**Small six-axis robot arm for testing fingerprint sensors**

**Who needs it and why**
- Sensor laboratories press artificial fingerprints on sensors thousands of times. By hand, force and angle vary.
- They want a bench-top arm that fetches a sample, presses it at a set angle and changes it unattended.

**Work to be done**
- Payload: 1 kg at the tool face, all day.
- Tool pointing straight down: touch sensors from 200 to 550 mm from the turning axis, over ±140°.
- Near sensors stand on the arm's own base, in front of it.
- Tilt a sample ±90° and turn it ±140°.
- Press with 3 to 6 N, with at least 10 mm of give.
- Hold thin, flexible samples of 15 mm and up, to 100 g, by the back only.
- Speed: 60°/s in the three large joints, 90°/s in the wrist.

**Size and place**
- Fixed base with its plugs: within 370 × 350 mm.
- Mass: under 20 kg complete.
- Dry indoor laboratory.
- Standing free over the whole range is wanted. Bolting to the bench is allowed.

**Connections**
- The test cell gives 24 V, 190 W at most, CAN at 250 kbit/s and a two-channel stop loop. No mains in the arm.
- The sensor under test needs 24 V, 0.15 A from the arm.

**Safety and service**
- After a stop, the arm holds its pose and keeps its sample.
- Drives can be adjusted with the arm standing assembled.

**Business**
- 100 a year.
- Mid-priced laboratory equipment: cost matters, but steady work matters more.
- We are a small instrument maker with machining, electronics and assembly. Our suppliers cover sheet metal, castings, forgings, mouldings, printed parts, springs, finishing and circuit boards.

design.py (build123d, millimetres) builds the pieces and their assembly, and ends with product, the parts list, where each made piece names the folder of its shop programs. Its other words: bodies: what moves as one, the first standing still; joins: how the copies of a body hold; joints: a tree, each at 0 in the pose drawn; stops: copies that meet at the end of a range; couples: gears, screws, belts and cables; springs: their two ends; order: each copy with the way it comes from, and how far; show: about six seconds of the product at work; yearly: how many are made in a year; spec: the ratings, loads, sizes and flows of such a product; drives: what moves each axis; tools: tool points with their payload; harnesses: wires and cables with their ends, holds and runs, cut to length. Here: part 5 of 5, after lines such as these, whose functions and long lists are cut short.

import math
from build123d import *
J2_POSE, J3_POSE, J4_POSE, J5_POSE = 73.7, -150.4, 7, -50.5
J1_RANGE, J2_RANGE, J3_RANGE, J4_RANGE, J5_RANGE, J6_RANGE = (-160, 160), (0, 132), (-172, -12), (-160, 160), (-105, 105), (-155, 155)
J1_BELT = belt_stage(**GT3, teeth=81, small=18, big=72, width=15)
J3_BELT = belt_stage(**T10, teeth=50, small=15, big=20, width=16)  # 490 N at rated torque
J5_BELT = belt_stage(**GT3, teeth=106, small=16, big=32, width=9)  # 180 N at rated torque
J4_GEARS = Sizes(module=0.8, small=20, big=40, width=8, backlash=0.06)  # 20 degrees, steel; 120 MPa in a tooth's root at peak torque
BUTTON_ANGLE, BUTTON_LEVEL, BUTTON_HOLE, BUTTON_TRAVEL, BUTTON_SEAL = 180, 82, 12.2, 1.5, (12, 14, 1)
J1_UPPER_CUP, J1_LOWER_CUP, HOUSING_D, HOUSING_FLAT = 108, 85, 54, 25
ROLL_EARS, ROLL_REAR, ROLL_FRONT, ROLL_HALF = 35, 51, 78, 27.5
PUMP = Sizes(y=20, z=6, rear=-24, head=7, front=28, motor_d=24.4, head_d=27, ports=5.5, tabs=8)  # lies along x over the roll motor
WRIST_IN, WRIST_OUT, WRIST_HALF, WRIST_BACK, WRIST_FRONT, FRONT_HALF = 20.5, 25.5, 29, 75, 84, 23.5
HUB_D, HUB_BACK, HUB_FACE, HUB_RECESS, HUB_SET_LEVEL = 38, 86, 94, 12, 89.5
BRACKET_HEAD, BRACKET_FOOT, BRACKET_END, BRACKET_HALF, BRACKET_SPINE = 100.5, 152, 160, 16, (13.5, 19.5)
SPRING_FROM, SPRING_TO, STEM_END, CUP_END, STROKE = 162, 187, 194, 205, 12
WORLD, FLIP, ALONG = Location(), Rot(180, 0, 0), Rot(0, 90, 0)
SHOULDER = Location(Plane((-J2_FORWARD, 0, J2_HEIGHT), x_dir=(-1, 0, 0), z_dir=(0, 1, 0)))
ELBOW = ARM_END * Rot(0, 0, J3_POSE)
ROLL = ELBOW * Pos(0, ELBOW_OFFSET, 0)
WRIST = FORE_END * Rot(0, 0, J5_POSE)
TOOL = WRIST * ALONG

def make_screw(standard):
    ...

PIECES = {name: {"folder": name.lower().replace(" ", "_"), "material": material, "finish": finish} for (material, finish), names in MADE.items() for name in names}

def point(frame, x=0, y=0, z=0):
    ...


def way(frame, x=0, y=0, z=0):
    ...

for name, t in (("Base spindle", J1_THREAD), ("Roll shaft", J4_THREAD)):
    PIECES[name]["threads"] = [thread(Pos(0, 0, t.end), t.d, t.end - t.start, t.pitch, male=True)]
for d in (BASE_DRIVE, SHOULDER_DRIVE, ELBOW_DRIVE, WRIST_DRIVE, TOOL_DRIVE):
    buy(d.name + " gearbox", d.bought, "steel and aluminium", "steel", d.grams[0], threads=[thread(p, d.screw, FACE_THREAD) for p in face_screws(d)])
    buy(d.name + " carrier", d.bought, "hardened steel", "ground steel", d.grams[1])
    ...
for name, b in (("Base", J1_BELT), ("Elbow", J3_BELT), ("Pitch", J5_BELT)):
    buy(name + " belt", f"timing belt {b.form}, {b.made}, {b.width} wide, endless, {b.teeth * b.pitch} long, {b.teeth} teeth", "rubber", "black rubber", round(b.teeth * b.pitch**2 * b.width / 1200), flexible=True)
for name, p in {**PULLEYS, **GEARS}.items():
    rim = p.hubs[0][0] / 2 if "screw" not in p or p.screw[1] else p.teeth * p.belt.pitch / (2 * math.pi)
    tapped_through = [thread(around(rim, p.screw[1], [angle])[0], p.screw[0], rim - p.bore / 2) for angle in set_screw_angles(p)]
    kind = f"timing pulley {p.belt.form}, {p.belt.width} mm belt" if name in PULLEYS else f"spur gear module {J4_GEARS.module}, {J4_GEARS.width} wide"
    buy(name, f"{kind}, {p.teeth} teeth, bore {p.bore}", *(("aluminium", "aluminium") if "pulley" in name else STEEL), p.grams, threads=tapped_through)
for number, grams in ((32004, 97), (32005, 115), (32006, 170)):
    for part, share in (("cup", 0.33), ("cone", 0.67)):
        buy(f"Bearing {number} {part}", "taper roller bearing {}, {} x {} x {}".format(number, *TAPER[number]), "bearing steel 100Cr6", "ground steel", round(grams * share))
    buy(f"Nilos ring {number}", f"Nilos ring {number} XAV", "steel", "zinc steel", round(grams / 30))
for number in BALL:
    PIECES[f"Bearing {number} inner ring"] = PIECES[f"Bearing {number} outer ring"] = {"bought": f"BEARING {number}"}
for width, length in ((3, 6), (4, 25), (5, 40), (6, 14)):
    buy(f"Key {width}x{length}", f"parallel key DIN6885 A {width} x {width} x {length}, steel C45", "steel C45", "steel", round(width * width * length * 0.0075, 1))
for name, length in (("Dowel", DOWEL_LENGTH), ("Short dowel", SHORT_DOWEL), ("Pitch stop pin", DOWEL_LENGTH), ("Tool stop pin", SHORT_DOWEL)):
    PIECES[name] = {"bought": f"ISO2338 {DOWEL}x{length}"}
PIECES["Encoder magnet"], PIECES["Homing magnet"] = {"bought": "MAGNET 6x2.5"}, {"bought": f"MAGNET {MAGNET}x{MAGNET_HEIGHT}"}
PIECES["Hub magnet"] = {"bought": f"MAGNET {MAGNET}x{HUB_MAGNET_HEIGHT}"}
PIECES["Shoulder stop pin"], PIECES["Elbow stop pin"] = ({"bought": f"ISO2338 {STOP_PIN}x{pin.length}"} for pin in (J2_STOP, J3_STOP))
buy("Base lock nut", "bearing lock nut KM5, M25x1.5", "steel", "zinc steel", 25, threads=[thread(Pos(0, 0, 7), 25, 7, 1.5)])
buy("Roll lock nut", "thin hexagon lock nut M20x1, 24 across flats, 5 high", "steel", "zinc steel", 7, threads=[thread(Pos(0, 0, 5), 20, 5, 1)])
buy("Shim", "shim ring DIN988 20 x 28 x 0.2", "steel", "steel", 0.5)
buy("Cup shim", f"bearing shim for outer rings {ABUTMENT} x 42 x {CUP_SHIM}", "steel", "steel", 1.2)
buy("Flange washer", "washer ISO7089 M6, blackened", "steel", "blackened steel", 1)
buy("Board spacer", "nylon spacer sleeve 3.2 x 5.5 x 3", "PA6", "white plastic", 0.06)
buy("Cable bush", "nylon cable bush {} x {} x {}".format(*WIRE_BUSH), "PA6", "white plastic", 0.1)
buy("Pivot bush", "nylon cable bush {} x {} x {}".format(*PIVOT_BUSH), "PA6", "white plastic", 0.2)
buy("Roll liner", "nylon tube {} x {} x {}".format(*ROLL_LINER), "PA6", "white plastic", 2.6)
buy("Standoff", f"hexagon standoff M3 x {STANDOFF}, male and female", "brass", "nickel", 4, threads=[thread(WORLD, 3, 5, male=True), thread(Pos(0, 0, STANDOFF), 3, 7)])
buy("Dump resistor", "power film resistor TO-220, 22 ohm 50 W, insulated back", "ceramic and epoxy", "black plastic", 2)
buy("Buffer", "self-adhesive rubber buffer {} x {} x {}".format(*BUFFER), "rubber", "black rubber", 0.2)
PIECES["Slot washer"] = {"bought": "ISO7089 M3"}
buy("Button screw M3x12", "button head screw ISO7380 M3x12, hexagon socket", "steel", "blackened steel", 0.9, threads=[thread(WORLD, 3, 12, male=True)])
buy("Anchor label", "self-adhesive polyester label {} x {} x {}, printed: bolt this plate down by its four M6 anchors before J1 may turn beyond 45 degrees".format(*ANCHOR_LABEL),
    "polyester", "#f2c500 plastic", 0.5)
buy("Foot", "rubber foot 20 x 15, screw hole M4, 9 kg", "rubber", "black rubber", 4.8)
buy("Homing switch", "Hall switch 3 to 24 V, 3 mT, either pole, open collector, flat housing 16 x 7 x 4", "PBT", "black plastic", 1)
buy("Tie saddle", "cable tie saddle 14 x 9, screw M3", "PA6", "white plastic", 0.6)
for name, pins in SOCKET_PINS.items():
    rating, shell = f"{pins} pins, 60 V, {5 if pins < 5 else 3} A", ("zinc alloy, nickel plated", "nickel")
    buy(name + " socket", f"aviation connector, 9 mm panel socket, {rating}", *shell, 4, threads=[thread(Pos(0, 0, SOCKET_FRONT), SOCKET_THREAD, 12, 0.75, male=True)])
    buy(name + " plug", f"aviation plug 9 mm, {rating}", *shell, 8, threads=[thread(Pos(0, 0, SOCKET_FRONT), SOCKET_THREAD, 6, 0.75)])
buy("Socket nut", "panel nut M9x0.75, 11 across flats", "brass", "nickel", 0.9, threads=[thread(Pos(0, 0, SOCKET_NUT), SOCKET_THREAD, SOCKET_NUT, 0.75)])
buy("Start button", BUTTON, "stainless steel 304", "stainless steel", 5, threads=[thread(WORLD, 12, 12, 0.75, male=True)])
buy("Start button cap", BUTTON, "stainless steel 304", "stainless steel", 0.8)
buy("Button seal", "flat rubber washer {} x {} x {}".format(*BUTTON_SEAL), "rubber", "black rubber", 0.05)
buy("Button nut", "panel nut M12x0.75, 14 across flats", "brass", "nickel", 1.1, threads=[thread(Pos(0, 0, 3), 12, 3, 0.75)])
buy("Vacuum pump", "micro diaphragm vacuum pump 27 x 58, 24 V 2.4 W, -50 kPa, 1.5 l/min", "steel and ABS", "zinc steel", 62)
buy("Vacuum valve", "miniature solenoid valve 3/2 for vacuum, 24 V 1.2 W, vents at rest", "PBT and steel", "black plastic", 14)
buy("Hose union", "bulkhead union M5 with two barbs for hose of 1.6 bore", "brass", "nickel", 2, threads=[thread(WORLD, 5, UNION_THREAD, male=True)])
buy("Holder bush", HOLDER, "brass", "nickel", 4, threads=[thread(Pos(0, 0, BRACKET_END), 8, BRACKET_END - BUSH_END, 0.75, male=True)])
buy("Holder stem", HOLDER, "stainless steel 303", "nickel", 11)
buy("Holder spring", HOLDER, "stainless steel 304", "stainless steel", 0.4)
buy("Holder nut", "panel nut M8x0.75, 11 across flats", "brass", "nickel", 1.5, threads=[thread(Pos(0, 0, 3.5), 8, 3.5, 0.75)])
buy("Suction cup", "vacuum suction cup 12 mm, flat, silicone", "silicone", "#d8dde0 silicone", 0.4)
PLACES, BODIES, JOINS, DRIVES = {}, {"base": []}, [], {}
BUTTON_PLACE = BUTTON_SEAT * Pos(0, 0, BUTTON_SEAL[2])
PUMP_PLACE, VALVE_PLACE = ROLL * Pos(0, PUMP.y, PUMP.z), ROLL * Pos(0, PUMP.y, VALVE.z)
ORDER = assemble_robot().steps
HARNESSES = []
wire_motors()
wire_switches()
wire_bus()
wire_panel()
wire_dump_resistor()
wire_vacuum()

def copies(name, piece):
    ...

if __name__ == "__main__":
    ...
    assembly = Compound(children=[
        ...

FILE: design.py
        *copies("Set screw M3x4", make_screw("ISO4026 M3x4")),  # Set screw M3x4
        *copies("Set screw M4x5", make_screw("ISO4026 M4x5")),  # Set screw M4x5
        *copies("Set screw M4x8", make_screw("ISO4026 M4x8")),  # Set screw M4x8
        *copies("Set screw M5x6", make_screw("ISO4026 M5x6")),  # Set screw M5x6
        *copies("Set screw M5x8", make_screw("ISO4026 M5x8")),  # Set screw M5x8
        *copies("Stop screw M2.5x5", make_screw("ISO4762 M2.5x5")),  # Stop screw M2.5x5
        *copies("Stop screw M6x25", make_screw("ISO4762 M6x25")),  # Stop screw M6x25
        *copies("Sunk screw M2.5x6", make_screw("ISO10642 M2.5x6")),  # Sunk screw M2.5x6
        *copies("Sunk screw M3x10", make_screw("ISO10642 M3x10")),  # Sunk screw M3x10

        *copies("Sunk screw M3x12", make_screw("ISO10642 M3x12")),  # Sunk screw M3x12
        *copies("Sunk screw M3x16", make_screw("ISO10642 M3x16")),  # Sunk screw M3x16
        *copies("Sunk screw M3x6", make_screw("ISO10642 M3x6")),  # Sunk screw M3x6
        *copies("Sunk screw M4x12", make_screw("ISO10642 M4x12")),  # Sunk screw M4x12
        *copies("Sunk screw M4x16", make_screw("ISO10642 M4x16")),  # Sunk screw M4x16
        *copies("Sunk screw M4x30", make_screw("ISO10642 M4x30")),  # Sunk screw M4x30
        *copies("Sunk screw M5x16", make_screw("ISO10642 M5x16")),  # Sunk screw M5x16
        *copies("Sunk screw M6x20", make_screw("ISO10642 M6x20")),  # Sunk screw M6x20
        *copies("Tapping screw 2.2x16", make_screw("TAPPING 2.2x16")),  # Tapping screw 2.2x16
        *copies("Tapping screw 2.2x6.5", make_screw("TAPPING 2.2x6.5")),  # Tapping screw 2.2x6.5
        *copies("Tapping screw 2.2x9.5", make_screw("TAPPING 2.2x9.5")),  # Tapping screw 2.2x9.5
        *copies("Tool screw M2.5x12", make_screw("ISO4762 M2.5x12")),  # Tool screw M2.5x12
    ])


def hinge(name, on, moves, frame, limits=None, pose=0):
    return {"name": name, "type": "hinge", "on": on, "moves": moves, "at": point(frame), "axis": way(frame, z=1), **({"range": [round(v - pose, 1) for v in limits]} if limits else {})}


# Axis: stage behind the gearbox, its name, holding torque of the motor, efficiency of gearbox and stage, speed. Half of the holding torque is rated, at half of the motor's current;
# the peak is 0.7 of it, which at J2 takes 1.96 A of the driver's 2.1. Weight, 1 kg at the cup and a ramp of 0.3 s ask 6, 30, 12, 2.6 and 2.6 N m, and 0.5 at J6 if the load is 50 off its axis.
# At full speed and rated current the coils need 13 V at J1, 16 V at J3 and 14 V in the wrist; J2 is then held to about 35 N m by the 24 V.
GEARING = {"J1": (J1_BELT, "Base", 0.42, 0.9, 60), "J2": (None, "", 1.9, 0.85, 60), "J3": (J3_BELT, "Elbow", 0.55, 0.81, 60),
           "J4": (J4_GEARS, "Roll", 0.12, 0.81, 90), "J5": (J5_BELT, "Pitch", 0.12, 0.81, 90), "J6": (None, "", 0.12, 0.85, 90)}
JOINTS = [
    hinge("J1", "base", "turret", Pos(0, 0, J1_UPPER_CUP), J1_RANGE),
    hinge("J2", "turret", "upper arm", SHOULDER, J2_RANGE, J2_POSE),
    hinge("J3", "upper arm", "elbow", ELBOW, J3_RANGE, J3_POSE),
    hinge("J4", "elbow", "forearm", ROLL * ALONG * Pos(0, 0, ROLL_FRONT), J4_RANGE, J4_POSE),
    hinge("J5", "forearm", "wrist", WRIST, J5_RANGE, J5_POSE),
    hinge("J6", "wrist", "tool", TOOL * Pos(0, 0, WRIST_BACK), J6_RANGE),
    {"name": "cup stroke", "type": "slide", "on": "tool", "moves": "stem", "at": point(TOOL, z=BRACKET_END), "axis": way(TOOL, z=-1), "range": [0, STROKE]},
    {"name": "start", "type": "slide", "on": "base", "moves": "button", "at": point(BUTTON_PLACE), "axis": way(BUTTON_PLACE, z=-1), "range": [0, BUTTON_TRAVEL]},
]
COUPLES, RATINGS = [], []
for joint, (b, stage, torque, efficiency, speed) in GEARING.items():
    drive = DRIVES[joint]
    if b:
        JOINTS.append(hinge(joint + " pinion", drive.body, joint + " pinion", drive.place))
        wheel, how = ("gear", {"ratio": -b.big / b.small}) if b is J4_GEARS else ("pulley", {"belt": f"{stage} belt-1"})
        COUPLES.append({"follows": joint + " pinion", "drive": joint, "between": [f"{stage} pinion-1", f"{stage} {wheel}-1"], **how})
    JOINTS.append(hinge(joint + " rotor", drive.body, joint + " rotor", drive.place * Pos(0, 0, -drive.sizes.gear_length) * (FLIP if joint == "J2" else WORLD)))
    COUPLES.append({"follows": joint + " rotor", "drive": joint + " pinion" * bool(b), "ratio": drive.sizes.ratio, "between": [drive.rotor, drive.carrier], "unit": True})
    holding = torque * drive.sizes.ratio * (b.big / b.small if b else 1) * efficiency
    RATINGS.append({"joint": joint, "by": [drive.stator, drive.rotor], "rated": round(0.5 * holding, 1), "peak": round(0.7 * holding, 1), "speed": speed, "brake": bool(drive.sizes.brake)})

# The cup stands upright, 200 from the axis of J1
HOVER, TOUCH, PUSHED = {"J2": 38.3, "J3": -13.1, "J5": 12}, {"J2": 23.3, "J3": -15.9, "J5": 29.8, "cup stroke": 0}, {"J2": 20.4, "J3": -16, "J5": 32.8, "cup stroke": 8}
PRESS = [{"move": pose, "seconds": seconds} for pose, seconds in ((TOUCH, 0.4), (PUSHED, 0.2), (TOUCH, 0.2), (HOVER, 0.4))]

product = {
    "name": "Desktop six-axis robot arm",
    "yearly": 100,
    "pieces": PIECES,
    "bodies": BODIES,
    "joins": JOINS,
    "joints": JOINTS,
    "couples": COUPLES,
    "drives": RATINGS,
    "stops": [{"joint": "cup stroke", "at": at, "between": ["Holder stem-1", "Holder bush-1"]} for at in (0, STROKE)],
    "springs": [{"copy": "Holder spring-1", "from": ["tool", point(TOOL, z=SPRING_FROM)], "to": ["stem", point(TOOL, z=SPRING_TO)]}],
    # It stands free at any reach with J1 within 45 degrees each way (120 without a load). For the rest of the range the plate is bolted to the bench by its four ANCHORS.
    "tools": [{"on": "Tool hub-1", "at": point(TOOL, z=HUB_FACE), "payload_kg": 1}],
    "harnesses": HARNESSES,
    "order": ORDER,
    "show": [
        {"move": {"J1": 28, "J4": -J4_POSE, "J6": 78, **HOVER}, "seconds": 1.3},
        *PRESS,
        {"move": {"J1": 0, "J2": 24, "J3": 54, "J4": 60, "J5": 10, "J6": 0}, "seconds": 1.3},
        {"move": {"J1": -28, "J4": -J4_POSE, "J6": -78, **HOVER}, "seconds": 1.3},
        *PRESS,
        {"move": {"J1": 0, "J2": 0, "J3": 0, "J4": 0, "J5": 0, "J6": 0}, "seconds": 1.3},
    ],
    "spec": {"grams": 19700, "volts": 24, "watts": 190,  # an estimate: 13.5 kg of arm with its wires, 6.2 kg of bench plate, feet and tool
             "flows": [{"of": "air", "bar": 0.5, "in": point(TOOL, z=STEM_END), "out": point(PUMP_PLACE, PUMP.front, 0, PUMP.ports), "bore": 1}]},
}
